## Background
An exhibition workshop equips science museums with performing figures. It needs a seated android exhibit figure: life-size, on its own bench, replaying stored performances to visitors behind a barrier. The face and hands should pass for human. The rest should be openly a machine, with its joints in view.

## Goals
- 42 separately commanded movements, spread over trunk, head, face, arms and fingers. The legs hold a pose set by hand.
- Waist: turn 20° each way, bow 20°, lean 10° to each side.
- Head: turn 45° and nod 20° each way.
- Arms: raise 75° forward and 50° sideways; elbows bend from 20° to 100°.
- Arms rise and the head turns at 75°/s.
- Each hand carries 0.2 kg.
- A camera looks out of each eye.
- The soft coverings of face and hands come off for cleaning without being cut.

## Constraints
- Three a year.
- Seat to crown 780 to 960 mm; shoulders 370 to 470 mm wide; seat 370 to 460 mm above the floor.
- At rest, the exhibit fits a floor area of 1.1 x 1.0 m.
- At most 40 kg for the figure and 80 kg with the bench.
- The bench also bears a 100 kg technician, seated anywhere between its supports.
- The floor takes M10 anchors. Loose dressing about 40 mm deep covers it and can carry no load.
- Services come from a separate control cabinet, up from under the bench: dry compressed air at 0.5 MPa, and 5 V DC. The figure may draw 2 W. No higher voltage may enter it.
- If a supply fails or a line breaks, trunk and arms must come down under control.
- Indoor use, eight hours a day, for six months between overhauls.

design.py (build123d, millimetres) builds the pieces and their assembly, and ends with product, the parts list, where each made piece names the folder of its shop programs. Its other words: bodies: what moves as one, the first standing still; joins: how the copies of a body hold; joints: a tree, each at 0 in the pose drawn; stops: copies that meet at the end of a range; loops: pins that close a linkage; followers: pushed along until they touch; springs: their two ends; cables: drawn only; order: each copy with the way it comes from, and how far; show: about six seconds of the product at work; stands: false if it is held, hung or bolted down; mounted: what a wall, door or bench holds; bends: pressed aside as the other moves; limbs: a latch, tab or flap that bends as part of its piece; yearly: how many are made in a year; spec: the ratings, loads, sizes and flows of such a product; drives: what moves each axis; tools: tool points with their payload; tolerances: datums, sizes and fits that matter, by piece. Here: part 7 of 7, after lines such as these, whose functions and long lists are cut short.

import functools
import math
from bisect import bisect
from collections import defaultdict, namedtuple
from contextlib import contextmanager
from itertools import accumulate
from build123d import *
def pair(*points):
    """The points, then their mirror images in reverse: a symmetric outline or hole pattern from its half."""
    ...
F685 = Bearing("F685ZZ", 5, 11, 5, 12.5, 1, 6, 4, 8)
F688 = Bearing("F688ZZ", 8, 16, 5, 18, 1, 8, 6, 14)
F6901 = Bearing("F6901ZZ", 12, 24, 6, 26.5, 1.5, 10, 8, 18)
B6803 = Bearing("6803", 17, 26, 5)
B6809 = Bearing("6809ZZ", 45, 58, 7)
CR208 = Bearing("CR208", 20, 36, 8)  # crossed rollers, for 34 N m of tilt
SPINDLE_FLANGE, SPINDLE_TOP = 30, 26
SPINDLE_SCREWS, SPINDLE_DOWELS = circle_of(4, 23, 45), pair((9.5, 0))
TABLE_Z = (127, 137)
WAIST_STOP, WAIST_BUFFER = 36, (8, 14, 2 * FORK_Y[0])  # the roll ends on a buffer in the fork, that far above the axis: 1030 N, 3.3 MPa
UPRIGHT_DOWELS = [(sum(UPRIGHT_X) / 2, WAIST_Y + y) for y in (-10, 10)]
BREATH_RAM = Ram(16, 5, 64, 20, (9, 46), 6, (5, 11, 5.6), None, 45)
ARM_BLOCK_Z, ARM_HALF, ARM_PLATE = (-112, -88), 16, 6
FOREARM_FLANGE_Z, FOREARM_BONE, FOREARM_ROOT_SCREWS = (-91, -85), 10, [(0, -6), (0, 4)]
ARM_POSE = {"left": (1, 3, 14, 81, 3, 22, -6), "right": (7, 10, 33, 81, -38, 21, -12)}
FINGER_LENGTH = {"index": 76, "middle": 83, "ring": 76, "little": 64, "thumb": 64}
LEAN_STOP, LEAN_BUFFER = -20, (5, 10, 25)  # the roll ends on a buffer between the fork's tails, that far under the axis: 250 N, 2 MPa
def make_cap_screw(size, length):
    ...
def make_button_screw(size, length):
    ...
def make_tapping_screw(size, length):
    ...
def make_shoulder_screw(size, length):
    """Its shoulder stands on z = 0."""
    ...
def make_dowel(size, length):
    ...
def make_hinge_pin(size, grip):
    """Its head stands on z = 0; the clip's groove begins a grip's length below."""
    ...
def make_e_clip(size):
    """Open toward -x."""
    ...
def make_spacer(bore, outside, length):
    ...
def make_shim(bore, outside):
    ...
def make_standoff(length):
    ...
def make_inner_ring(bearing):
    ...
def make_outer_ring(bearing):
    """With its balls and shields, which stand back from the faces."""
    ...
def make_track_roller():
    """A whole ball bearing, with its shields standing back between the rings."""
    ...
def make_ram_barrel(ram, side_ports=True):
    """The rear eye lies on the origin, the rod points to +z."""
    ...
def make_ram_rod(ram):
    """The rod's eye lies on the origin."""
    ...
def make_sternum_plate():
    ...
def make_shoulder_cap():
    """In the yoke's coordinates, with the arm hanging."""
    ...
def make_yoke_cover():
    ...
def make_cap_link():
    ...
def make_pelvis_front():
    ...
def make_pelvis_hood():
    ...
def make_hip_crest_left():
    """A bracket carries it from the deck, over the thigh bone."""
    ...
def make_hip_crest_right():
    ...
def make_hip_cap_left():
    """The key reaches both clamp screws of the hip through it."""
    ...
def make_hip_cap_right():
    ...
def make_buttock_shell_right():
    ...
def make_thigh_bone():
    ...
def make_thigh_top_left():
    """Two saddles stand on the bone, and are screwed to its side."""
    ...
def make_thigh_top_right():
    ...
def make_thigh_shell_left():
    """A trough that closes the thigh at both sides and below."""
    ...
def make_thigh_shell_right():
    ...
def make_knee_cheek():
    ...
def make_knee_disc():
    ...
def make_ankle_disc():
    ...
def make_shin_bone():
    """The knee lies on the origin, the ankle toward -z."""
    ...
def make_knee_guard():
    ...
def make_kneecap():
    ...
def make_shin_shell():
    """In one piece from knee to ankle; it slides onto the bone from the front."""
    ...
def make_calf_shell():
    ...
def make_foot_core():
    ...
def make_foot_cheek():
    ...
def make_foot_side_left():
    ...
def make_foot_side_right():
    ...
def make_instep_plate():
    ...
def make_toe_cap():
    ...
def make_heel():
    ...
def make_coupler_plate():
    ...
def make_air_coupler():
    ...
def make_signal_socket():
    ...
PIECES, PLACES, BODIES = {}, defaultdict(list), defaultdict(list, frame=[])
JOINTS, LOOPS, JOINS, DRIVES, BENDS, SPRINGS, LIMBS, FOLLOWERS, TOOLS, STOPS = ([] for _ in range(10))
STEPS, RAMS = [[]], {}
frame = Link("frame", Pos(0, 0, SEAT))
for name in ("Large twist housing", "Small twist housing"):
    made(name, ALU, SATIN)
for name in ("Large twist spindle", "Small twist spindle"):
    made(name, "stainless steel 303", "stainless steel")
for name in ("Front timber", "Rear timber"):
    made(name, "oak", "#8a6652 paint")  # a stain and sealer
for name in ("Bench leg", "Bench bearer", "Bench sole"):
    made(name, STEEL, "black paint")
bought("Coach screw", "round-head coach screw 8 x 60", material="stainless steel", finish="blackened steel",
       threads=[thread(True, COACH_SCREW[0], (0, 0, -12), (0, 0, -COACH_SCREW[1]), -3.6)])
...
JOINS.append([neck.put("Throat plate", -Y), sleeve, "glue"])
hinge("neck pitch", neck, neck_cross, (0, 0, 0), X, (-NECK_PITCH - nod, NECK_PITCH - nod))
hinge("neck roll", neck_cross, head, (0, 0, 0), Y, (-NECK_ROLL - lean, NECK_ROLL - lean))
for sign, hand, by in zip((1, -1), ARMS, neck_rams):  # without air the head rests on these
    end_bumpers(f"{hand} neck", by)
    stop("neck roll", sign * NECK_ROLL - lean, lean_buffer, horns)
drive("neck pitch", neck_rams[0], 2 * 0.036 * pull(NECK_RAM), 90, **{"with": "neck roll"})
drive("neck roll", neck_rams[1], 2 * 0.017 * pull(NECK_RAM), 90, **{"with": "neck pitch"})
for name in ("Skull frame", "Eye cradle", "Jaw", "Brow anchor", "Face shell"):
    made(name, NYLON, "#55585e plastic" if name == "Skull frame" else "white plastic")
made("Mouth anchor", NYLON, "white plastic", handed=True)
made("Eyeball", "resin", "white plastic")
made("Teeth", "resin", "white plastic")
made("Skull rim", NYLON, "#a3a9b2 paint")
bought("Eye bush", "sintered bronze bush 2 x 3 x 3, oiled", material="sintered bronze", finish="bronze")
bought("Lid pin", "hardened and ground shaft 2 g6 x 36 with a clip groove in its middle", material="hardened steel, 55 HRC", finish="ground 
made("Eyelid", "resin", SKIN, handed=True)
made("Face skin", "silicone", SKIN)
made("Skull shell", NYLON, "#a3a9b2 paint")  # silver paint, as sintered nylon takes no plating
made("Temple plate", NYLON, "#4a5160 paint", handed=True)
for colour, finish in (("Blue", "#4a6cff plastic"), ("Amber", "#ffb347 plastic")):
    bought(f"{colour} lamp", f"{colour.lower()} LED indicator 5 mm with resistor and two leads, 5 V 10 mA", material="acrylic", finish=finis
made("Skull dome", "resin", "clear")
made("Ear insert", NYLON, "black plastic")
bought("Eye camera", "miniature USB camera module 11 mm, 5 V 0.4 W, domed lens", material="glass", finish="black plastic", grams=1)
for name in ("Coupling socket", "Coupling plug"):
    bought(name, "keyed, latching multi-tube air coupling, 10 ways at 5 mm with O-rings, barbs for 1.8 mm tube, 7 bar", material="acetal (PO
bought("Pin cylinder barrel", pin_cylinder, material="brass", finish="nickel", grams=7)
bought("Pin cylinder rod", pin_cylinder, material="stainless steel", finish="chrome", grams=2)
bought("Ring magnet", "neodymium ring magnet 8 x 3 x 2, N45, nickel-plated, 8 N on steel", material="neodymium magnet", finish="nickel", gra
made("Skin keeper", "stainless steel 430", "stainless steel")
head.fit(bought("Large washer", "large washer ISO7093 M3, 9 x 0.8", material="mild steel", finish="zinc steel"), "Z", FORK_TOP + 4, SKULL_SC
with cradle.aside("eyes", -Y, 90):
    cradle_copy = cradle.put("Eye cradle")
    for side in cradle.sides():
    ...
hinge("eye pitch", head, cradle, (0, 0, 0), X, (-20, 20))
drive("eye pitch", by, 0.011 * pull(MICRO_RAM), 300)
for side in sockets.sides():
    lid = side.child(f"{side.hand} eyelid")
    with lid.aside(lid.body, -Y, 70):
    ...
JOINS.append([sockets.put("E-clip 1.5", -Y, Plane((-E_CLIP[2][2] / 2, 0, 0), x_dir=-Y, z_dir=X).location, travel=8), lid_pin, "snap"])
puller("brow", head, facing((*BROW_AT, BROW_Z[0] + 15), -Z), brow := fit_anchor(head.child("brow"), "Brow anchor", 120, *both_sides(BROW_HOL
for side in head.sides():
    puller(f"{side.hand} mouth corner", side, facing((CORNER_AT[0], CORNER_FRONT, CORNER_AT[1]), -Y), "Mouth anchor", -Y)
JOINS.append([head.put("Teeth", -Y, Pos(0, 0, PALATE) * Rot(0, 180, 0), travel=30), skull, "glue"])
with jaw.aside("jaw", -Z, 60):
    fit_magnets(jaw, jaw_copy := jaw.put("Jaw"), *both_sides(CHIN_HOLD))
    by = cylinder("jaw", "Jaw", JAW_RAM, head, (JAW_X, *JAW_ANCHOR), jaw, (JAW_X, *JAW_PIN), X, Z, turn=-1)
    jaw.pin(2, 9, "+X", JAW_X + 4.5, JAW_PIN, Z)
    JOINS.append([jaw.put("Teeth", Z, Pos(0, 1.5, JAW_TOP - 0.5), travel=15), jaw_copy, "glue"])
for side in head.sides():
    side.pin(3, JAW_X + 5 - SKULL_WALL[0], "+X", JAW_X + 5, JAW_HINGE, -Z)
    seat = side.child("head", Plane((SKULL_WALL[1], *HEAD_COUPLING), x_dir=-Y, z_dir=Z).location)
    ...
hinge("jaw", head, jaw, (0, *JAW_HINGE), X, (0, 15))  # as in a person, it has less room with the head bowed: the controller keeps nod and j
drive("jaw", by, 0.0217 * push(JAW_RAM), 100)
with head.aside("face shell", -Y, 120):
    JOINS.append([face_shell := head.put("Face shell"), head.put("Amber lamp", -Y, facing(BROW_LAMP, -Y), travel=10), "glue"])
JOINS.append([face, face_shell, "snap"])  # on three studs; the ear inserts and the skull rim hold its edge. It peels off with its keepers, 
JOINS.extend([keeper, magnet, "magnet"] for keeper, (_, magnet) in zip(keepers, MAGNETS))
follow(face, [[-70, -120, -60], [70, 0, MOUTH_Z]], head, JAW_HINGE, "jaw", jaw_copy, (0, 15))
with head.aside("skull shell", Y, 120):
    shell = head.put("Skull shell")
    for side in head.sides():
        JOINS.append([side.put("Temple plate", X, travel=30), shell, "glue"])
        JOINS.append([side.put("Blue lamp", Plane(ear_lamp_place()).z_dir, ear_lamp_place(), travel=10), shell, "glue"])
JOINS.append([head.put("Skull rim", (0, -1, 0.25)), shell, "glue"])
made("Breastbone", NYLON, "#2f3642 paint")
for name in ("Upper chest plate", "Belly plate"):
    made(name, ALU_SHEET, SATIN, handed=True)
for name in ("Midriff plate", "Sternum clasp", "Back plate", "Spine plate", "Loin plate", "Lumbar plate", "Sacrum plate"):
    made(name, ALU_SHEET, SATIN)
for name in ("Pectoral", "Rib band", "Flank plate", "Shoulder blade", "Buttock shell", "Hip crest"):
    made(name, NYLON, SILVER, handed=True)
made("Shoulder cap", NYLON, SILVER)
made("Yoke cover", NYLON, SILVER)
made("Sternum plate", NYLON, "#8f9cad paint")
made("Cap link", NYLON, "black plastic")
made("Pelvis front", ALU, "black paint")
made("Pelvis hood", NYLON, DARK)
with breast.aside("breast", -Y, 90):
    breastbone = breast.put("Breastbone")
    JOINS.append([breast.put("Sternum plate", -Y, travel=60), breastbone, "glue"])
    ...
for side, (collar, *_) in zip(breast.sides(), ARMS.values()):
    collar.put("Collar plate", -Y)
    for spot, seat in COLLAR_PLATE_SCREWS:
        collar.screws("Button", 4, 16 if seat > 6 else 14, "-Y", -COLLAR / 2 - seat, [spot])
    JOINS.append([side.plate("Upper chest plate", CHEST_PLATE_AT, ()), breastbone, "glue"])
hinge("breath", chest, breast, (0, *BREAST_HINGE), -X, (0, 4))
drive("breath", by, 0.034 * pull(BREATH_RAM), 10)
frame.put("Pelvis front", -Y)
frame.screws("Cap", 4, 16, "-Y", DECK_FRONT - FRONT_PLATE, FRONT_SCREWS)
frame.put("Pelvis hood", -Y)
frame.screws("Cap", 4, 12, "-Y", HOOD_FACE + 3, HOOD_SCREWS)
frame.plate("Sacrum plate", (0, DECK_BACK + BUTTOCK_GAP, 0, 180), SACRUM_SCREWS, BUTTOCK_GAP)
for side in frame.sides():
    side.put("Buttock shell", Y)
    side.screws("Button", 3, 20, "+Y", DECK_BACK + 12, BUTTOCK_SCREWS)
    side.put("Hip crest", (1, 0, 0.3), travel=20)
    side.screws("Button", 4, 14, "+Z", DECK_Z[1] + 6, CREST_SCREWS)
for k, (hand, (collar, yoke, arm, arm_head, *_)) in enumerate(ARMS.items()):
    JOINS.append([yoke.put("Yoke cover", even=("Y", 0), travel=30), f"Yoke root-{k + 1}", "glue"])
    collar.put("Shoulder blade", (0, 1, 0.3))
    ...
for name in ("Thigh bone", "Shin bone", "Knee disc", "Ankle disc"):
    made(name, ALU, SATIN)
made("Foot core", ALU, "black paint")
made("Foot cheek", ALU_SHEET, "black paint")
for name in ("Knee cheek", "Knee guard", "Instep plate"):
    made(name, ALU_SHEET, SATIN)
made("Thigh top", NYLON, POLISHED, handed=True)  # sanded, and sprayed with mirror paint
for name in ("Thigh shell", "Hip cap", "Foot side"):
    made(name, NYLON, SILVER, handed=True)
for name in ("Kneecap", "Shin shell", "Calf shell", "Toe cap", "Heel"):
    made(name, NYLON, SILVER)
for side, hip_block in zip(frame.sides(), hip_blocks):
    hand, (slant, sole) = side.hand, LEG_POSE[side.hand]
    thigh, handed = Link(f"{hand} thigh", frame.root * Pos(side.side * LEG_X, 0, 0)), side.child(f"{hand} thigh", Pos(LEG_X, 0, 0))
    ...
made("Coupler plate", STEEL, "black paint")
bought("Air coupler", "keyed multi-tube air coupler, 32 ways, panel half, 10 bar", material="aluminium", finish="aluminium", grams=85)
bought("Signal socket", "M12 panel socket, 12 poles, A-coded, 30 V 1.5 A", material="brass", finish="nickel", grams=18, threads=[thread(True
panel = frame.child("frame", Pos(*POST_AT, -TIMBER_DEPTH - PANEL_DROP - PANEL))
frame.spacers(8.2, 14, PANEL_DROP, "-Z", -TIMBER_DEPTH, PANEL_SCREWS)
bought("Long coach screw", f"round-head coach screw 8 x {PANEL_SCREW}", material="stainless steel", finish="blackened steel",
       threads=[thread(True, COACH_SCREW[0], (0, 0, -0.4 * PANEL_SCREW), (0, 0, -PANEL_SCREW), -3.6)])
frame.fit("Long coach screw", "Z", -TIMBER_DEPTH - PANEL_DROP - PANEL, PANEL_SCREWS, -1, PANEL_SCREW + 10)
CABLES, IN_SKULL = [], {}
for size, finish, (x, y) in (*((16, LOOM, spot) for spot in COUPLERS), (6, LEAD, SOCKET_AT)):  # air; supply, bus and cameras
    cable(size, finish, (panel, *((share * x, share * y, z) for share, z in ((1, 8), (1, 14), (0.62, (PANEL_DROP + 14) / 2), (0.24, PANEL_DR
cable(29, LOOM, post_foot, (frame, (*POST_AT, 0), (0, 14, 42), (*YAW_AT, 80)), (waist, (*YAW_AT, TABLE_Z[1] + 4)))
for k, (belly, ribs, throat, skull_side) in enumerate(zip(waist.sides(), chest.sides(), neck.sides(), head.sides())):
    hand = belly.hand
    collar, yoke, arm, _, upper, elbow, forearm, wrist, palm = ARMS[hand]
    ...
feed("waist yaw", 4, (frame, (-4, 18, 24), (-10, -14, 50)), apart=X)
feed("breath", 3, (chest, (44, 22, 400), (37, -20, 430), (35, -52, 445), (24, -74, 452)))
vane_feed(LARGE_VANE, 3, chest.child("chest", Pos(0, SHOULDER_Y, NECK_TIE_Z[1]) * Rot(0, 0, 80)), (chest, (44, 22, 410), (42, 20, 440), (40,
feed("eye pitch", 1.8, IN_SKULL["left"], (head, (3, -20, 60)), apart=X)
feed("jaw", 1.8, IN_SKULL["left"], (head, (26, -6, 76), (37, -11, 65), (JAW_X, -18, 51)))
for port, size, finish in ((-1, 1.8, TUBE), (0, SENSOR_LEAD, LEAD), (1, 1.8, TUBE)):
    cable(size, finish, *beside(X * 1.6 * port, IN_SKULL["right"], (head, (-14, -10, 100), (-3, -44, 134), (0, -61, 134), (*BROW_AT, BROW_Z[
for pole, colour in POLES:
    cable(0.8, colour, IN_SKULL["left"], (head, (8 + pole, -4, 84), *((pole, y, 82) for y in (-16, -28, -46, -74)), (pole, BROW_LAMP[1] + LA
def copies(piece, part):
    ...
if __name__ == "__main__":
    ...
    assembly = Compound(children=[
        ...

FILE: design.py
        *copies("Buttock shell right", make_buttock_shell_right()),  # Buttock shell right
        *copies("Hip crest left", make_hip_crest_left()),  # Hip crest left
        *copies("Hip crest right", make_hip_crest_right()),  # Hip crest right
        *copies("Shoulder cap", make_shoulder_cap()),  # Shoulder cap
        *copies("Yoke cover", make_yoke_cover()),  # Yoke cover
        *copies("Sternum plate", make_sternum_plate()),  # Sternum plate
        *copies("Cap link", make_cap_link()),  # Cap link
        *copies("Pelvis front", make_pelvis_front()),  # Pelvis front
        *copies("Pelvis hood", make_pelvis_hood()),  # Pelvis hood
        *copies("Breath cylinder barrel", make_ram_barrel(BREATH_RAM)),  # Breath cylinder barrel
        *copies("Breath cylinder rod", make_ram_rod(BREATH_RAM)),  # Breath cylinder rod
        *copies("Thigh bone", make_thigh_bone()),  # Thigh bone
        *copies("Shin bone", make_shin_bone()),  # Shin bone
        *copies("Knee disc", make_knee_disc()),  # Knee disc
        *copies("Ankle disc", make_ankle_disc()),  # Ankle disc
        *copies("Foot core", make_foot_core()),  # Foot core
        *copies("Knee cheek", make_knee_cheek()),  # Knee cheek
        *copies("Knee guard", make_knee_guard()),  # Knee guard
        *copies("Foot cheek", make_foot_cheek()),  # Foot cheek
        *copies("Instep plate", make_instep_plate()),  # Instep plate
        *copies("Thigh top left", make_thigh_top_left()),  # Thigh top left
        *copies("Thigh top right", make_thigh_top_right()),  # Thigh top right
        *copies("Thigh shell left", make_thigh_shell_left()),  # Thigh shell left
        *copies("Thigh shell right", make_thigh_shell_right()),  # Thigh shell right
        *copies("Hip cap left", make_hip_cap_left()),  # Hip cap left
        *copies("Hip cap right", make_hip_cap_right()),  # Hip cap right
        *copies("Foot side left", make_foot_side_left()),  # Foot side left
        *copies("Foot side right", make_foot_side_right()),  # Foot side right
        *copies("Kneecap", make_kneecap()),  # Kneecap
        *copies("Shin shell", make_shin_shell()),  # Shin shell
        *copies("Calf shell", make_calf_shell()),  # Calf shell
        *copies("Toe cap", make_toe_cap()),  # Toe cap
        *copies("Heel", make_heel()),  # Heel
        *copies("Coupler plate", make_coupler_plate()),  # Coupler plate
        *copies("Air coupler", make_air_coupler()),  # Air coupler
        *copies("Signal socket", make_signal_socket()),  # Signal socket
        *copies("Track roller", make_track_roller()),  # Track roller
        *copies("Bearing CR208 inner ring", make_inner_ring(CR208)),  # Bearing CR208 inner ring
        *copies("Bearing CR208 outer ring", make_outer_ring(CR208)),  # Bearing CR208 outer ring
        *copies("Bearing 6803 inner ring", make_inner_ring(B6803)),  # Bearing 6803 inner ring
        *copies("Bearing 6803 outer ring", make_outer_ring(B6803)),  # Bearing 6803 outer ring
        *copies("Bearing 6809ZZ inner ring", make_inner_ring(B6809)),  # Bearing 6809ZZ inner ring
        *copies("Bearing 6809ZZ outer ring", make_outer_ring(B6809)),  # Bearing 6809ZZ outer ring
        *copies("Bearing F685ZZ inner ring", make_inner_ring(F685)),  # Bearing F685ZZ inner ring
        *copies("Bearing F685ZZ outer ring", make_outer_ring(F685)),  # Bearing F685ZZ outer ring
        *copies("Bearing F688ZZ inner ring", make_inner_ring(F688)),  # Bearing F688ZZ inner ring
        *copies("Bearing F688ZZ outer ring", make_outer_ring(F688)),  # Bearing F688ZZ outer ring
        *copies("Bearing F6901ZZ inner ring", make_inner_ring(F6901)),  # Bearing F6901ZZ inner ring
        *copies("Bearing F6901ZZ outer ring", make_outer_ring(F6901)),  # Bearing F6901ZZ outer ring
        *copies("Buffer 3x6x8", make_spacer(3, 6, 8)),  # Buffer 3x6x8
        *copies("Buffer 4x8x8", make_spacer(4, 8, 8)),  # Buffer 4x8x8
        *copies("Buffer 5x10x25", make_spacer(*LEAN_BUFFER)),  # Buffer 5x10x25
        *copies("Buffer 8x14x40", make_spacer(*WAIST_BUFFER)),  # Buffer 8x14x40
        *copies("Button screw M3x6", make_button_screw(3, 6)),  # Button screw M3x6
        *copies("Button screw M3x10", make_button_screw(3, 10)),  # Button screw M3x10
        *copies("Button screw M3x12", make_button_screw(3, 12)),  # Button screw M3x12
        *copies("Button screw M3x16", make_button_screw(3, 16)),  # Button screw M3x16
        *copies("Button screw M3x20", make_button_screw(3, 20)),  # Button screw M3x20
        *copies("Button screw M3x25", make_button_screw(3, 25)),  # Button screw M3x25
        *copies("Button screw M3x30", make_button_screw(3, 30)),  # Button screw M3x30
        *copies("Button screw M4x8", make_button_screw(4, 8)),  # Button screw M4x8
        *copies("Button screw M4x10", make_button_screw(4, 10)),  # Button screw M4x10
        *copies("Button screw M4x14", make_button_screw(4, 14)),  # Button screw M4x14
        *copies("Button screw M4x16", make_button_screw(4, 16)),  # Button screw M4x16
        *copies("Button screw M5x40", make_button_screw(5, 40)),  # Button screw M5x40
        *copies("Button screw M6x10", make_button_screw(6, 10)),  # Button screw M6x10
        *copies("Button screw M6x30", make_button_screw(6, 30)),  # Button screw M6x30
        *copies("Button screw M8x45", make_button_screw(8, 45)),  # Button screw M8x45
        *copies("Cap screw M2x10", make_cap_screw(2, 10)),  # Cap screw M2x10
        *copies("Cap screw M3x8", make_cap_screw(3, 8)),  # Cap screw M3x8
        *copies("Cap screw M3x10", make_cap_screw(3, 10)),  # Cap screw M3x10
        *copies("Cap screw M3x12", make_cap_screw(3, 12)),  # Cap screw M3x12
        *copies("Cap screw M3x14", make_cap_screw(3, 14)),  # Cap screw M3x14
        *copies("Cap screw M3x16", make_cap_screw(3, 16)),  # Cap screw M3x16
        *copies("Cap screw M3x30", make_cap_screw(3, 30)),  # Cap screw M3x30
        *copies("Cap screw M3x35", make_cap_screw(3, 35)),  # Cap screw M3x35
        *copies("Cap screw M3x45", make_cap_screw(3, 45)),  # Cap screw M3x45
        *copies("Cap screw M3x50", make_cap_screw(3, 50)),  # Cap screw M3x50
        *copies("Cap screw M4x10", make_cap_screw(4, 10)),  # Cap screw M4x10
        *copies("Cap screw M4x12", make_cap_screw(4, 12)),  # Cap screw M4x12
        *copies("Cap screw M4x14", make_cap_screw(4, 14)),  # Cap screw M4x14
        *copies("Cap screw M4x16", make_cap_screw(4, 16)),  # Cap screw M4x16
        *copies("Cap screw M4x20", make_cap_screw(4, 20)),  # Cap screw M4x20
        *copies("Cap screw M4x22", make_cap_screw(4, 22)),  # Cap screw M4x22
        *copies("Cap screw M4x25", make_cap_screw(4, 25)),  # Cap screw M4x25
        *copies("Cap screw M4x60", make_cap_screw(4, 60)),  # Cap screw M4x60
        *copies("Cap screw M5x16", make_cap_screw(5, 16)),  # Cap screw M5x16
        *copies("Cap screw M5x20", make_cap_screw(5, 20)),  # Cap screw M5x20
        *copies("Cap screw M5x25", make_cap_screw(5, 25)),  # Cap screw M5x25
        *copies("Cap screw M6x30", make_cap_screw(6, 30)),  # Cap screw M6x30
        *copies("Cap screw M6x35", make_cap_screw(6, 35)),  # Cap screw M6x35
        *copies("Cap screw M8x20", make_cap_screw(8, 20)),  # Cap screw M8x20
        *copies("Cap screw M8x110", make_cap_screw(8, 110)),  # Cap screw M8x110
        *copies("Cap screw M10x40", make_cap_screw(10, 40)),  # Cap screw M10x40
        *copies("Dowel 3x16", make_dowel(3, 16)),  # Dowel 3x16
        *copies("Dowel 3x22", make_dowel(3, 22)),  # Dowel 3x22
        *copies("Dowel 3x8", make_dowel(3, 8)),  # Dowel 3x8
        *copies("Dowel 3x12", make_dowel(3, 12)),  # Dowel 3x12
        *copies("Dowel 4x10", make_dowel(4, 10)),  # Dowel 4x10
        *copies("Dowel 4x16", make_dowel(4, 16)),  # Dowel 4x16
        *copies("Dowel 4x18", make_dowel(4, 18)),  # Dowel 4x18
        *copies("Dowel 5x32", make_dowel(5, 32)),  # Dowel 5x32
        *copies("Dowel 6x28", make_dowel(6, 28)),  # Dowel 6x28
        *copies("Dowel 6x32", make_dowel(6, 32)),  # Dowel 6x32
        *copies("Dowel 8x55", make_dowel(8, 55)),  # Dowel 8x55
        *copies("E-clip 5", make_e_clip(6)),  # E-clip 5
        *copies("E-clip 1.5", make_e_clip(2)),  # E-clip 1.5
        *copies("E-clip 2.3", make_e_clip(3)),  # E-clip 2.3
        *copies("Grooved pin 2x4", make_dowel(2, 4)),  # Grooved pin 2x4
        *copies("Grooved pin 2x6", make_dowel(2, 6)),  # Grooved pin 2x6
        *copies("Grooved pin 2x8", make_dowel(2, 8)),  # Grooved pin 2x8
        *copies("Grooved pin 2x10", make_dowel(2, 10)),  # Grooved pin 2x10
        *copies("Grooved pin 2x16", make_dowel(2, 16)),  # Grooved pin 2x16
        *copies("Grooved pin 3x10", make_dowel(3, 10)),  # Grooved pin 3x10
        *copies("Grooved pin 3x16", make_dowel(3, 16)),  # Grooved pin 3x16
        *copies("Grooved pin 5x16", make_dowel(5, 16)),  # Grooved pin 5x16
        *copies("Hinge pin 2x9", make_hinge_pin(2, 9)),  # Hinge pin 2x9
        *copies("Hinge pin 2x10", make_hinge_pin(2, 10)),  # Hinge pin 2x10
        *copies("Hinge pin 2x18", make_hinge_pin(2, 18)),  # Hinge pin 2x18
        *copies("Hinge pin 2x36", make_hinge_pin(2, 36)),  # Hinge pin 2x36
        *copies("Hinge pin 2x64", make_hinge_pin(2, 64)),  # Hinge pin 2x64
        *copies("Hinge pin 2x70", make_hinge_pin(2, 70)),  # Hinge pin 2x70
        *copies("Hinge pin 3x18", make_hinge_pin(3, 18)),  # Hinge pin 3x18
        *copies("Hinge pin 6x60", make_hinge_pin(6, 60)),  # Hinge pin 6x60
        *copies("Shim 5x8", make_shim(5, 8)),  # Shim 5x8
        *copies("Shim 8x14", make_shim(8, 14)),  # Shim 8x14
        *copies("Shim 12x18", make_shim(12, 18)),  # Shim 12x18
        *copies("Shoulder screw 4x10", make_shoulder_screw(4, 10)),  # Shoulder screw 4x10
        *copies("Shoulder screw 4x15", make_shoulder_screw(4, 15)),  # Shoulder screw 4x15
        *copies("Shoulder screw 5x6", make_shoulder_screw(5, 6)),  # Shoulder screw 5x6
        *copies("Shoulder screw 8x8", make_shoulder_screw(8, 8)),  # Shoulder screw 8x8
        *copies("Shoulder screw 8x12", make_shoulder_screw(8, 12)),  # Shoulder screw 8x12
        *copies("Shoulder screw 12x10", make_shoulder_screw(12, 10)),  # Shoulder screw 12x10
        *copies("Spacer 2.2x4x3", make_spacer(2.2, 4, 3)),  # Spacer 2.2x4x3
        *copies("Spacer 3.2x5x6", make_spacer(3.2, 5, 6)),  # Spacer 3.2x5x6
        *copies("Spacer 3.2x7x5", make_spacer(3.2, 7, 5)),  # Spacer 3.2x7x5
        *copies("Spacer 5.2x10x27", make_spacer(5.2, 10, 27)),  # Spacer 5.2x10x27
        *copies("Spacer 6.1x8x15", make_spacer(6.1, 8, 15)),  # Spacer 6.1x8x15
        *copies("Spacer 6.2x16x14", make_spacer(6.2, 16, 14)),  # Spacer 6.2x16x14
        *copies("Spacer 6.2x20x3", make_spacer(6.2, 20, 3)),  # Spacer 6.2x20x3
        *copies("Spacer 8.2x14x90", make_spacer(8.2, 14, 90)),  # Spacer 8.2x14x90
        *copies("Spacer 8.2x20x27", make_spacer(8.2, 20, 27)),  # Spacer 8.2x20x27
        *copies("Standoff M3x10", make_standoff(10)),  # Standoff M3x10
        *copies("Standoff M3x20", make_standoff(20)),  # Standoff M3x20
        *copies("Standoff M3x25", make_standoff(25)),  # Standoff M3x25
        *copies("Standoff M3x35", make_standoff(35)),  # Standoff M3x35
        *copies("Tapping screw 2.2x6.5", make_tapping_screw(2.2, 6.5)),  # Tapping screw 2.2x6.5
        *copies("Tapping screw 2.2x13", make_tapping_screw(2.2, 13)),  # Tapping screw 2.2x13
        *copies("Tapping screw 2.9x9.5", make_tapping_screw(2.9, 9.5)),  # Tapping screw 2.9x9.5
        *copies("Tapping screw 2.9x13", make_tapping_screw(2.9, 13)),  # Tapping screw 2.9x13
        *copies("Tapping screw 2.9x19", make_tapping_screw(2.9, 19)),  # Tapping screw 2.9x19
    ])


def both(**moves):
    return {f"{hand} {axis.replace('_', ' ')}": value for hand in ARMS for axis, value in moves.items()}


def gesture(hand, share):
    *_, roll_over, _, tilt = ARM_POSE[hand]
    raised = {"shrug": 3, "shoulder pitch": 50, "shoulder roll": 25, "arm twist": -35, "forearm twist": -65 - roll_over, "wrist bend": -15, "wrist tilt": -tilt}
    return {f"{hand} {axis}": share * value for axis, value in raised.items()}


def grasp(hand, share):
    return {f"{hand} {finger}": 14 * share for finger in FINGER_LENGTH}


# While one axis runs, the controller holds all others where they are.
AT_REST = {axis["joint"]: 0 for axis in DRIVES}
for joint in JOINTS:
    if joint["name"] in AT_REST or "holds_by" in joint:
        joint["after"] = {**{axis: 0 for axis in AT_REST if axis != joint["name"]}, **joint.get("after", {})}

SHOW = [
    {"move": {**both(shrug=0), "waist yaw": 14, "neck yaw": 30, "neck roll": 6, "breath": 3, **both(elbow=16, eye_yaw=15)}, "seconds": 1},
    {"move": {**gesture("left", 1), "neck pitch": -10, "jaw": 10, "brow": 3, **both(mouth_corner=4, eye_yaw=0)}, "seconds": 1.3},
    {"move": {**grasp("left", 1), "jaw": 0, "breath": 0, **both(eyelid=40)}, "seconds": 0.7},
    {"move": {**gesture("left", 0), **grasp("left", 0), **gesture("right", 1), **both(eyelid=0),
              "waist yaw": -14, "waist pitch": 8, "waist roll": 3, "neck yaw": 0, "eye pitch": -10}, "seconds": 1.5},
    {"move": {**grasp("right", 1), "jaw": 10, "neck pitch": 8, "breath": 3}, "seconds": 0.7},
]
SHOW.append({"move": AT_REST, "seconds": 1.3})


def jig_bored(level, spots):
    """Blind dowel holes, which can't be reamed through both pieces, are held to a close position."""
    return {"features": [{"at": [*spot, level], "position": 0.03} for spot in spots]}


TOLERANCES = {
    **{f"{kind} twist spindle": jig_bored(SPINDLE_TOP - 2, [spot[::-1] for spot in SPINDLE_DOWELS]) for kind in ("Large", "Small")},
    "Arm block": jig_bored(ARM_BLOCK_Z[1] - 2, [spot[::-1] for spot in SPINDLE_DOWELS]),
    "Neck base": jig_bored(2, SPINDLE_DOWELS),
    "Forearm flange": jig_bored(FOREARM_FLANGE_Z[1] - 2, SPINDLE_DOWELS),
    "Turntable": jig_bored(TABLE_Z[1] - 2, pair(*UPRIGHT_DOWELS)),
    "Waist upright": jig_bored(TABLE_Z[1] + 2, UPRIGHT_DOWELS),
    # Cheeks are screwed on with a mandrel through their bearing bores; then the dowel holes are reamed through both pieces, which stay a marked set.
    "together": [["Pitch crank", "Shoulder quill"], ["Yoke plate", "Yoke root"], ["Arm plate", "Arm block"], ["Neck cheek", "Neck base"],
                 *([f"Chest {plate} plate", block] for plate in ("front", "rear") for block in ("Waist fork", "Neck tie"))],
}

product = {
    "name": "Seated exhibition android robot",
    "yearly": 3,
    "pieces": PIECES,
    "bodies": BODIES,
    "joins": JOINS,
    "joints": JOINTS,
    "stops": STOPS,
    "loops": LOOPS,
    "bends": BENDS,
    "springs": SPRINGS,
    "limbs": LIMBS,
    "followers": FOLLOWERS,
    "tools": TOOLS,
    "drives": DRIVES,
    # The cabinet under the set's floor is left out: compressor, 42 proportional 5/3 valves on 24 V, controller, and the two-channel stop
    # button whose safety relay cuts the valves and the air; pilot check valves then let waist and shoulders sink slowly. There are no brakes:
    # the orifices in the ports slow every axis, which comes to rest on its cylinders' bumpers; the rolls of waist and neck and the twists end on urethane buffers, the wrists on hard stops.
    # Air, 0.5 MPa, from the valves by three 32-way couplers: two tubes to each of the 37 cylinders and 5 vane actuators, in the looms.
    # 5 V, fused at 1 A in the cabinet, by the M12 socket: six sensor boards (30 mA each) on one RS-485 pair, two USB eye cameras (80 mA each)
    # and three lamps (10 mA each), which burn while the figure is switched on.
    # Each actuator's position sensor goes by a three-core lead and a keyed plug of its own to an analogue input, eight to a board:
    #   chest boards: shrug, pitch, roll, twist and elbow of their side, and waist (3), breath and neck yaw between them;
    #   forearm boards: twist, wrist (2), fingers (5); head boards: neck (2), eyes (3), lids (2), brow, mouth corners (2), jaw.
    # The lamps plug into spare sockets of the head boards. The head's 18 tubes pass two air couplings; each camera, and each hand's five sensors, have a seven-pole plug.
    "cables": CABLES,
    "order": STEPS[0],
    "tolerances": TOLERANCES,
    "stands": False,  # anchored to the floor, out of the visitors' reach behind a glass barrier that belongs to the set: the open joints would pinch
    "mounted": ["Bench sole-1", "Bench sole-2"],
    "spec": {"grams": 68500, "volts": 5, "watts": 2},  # an estimate: 32 kg for the figure with its hoses, 36.5 for the bench
    "show": SHOW,
}
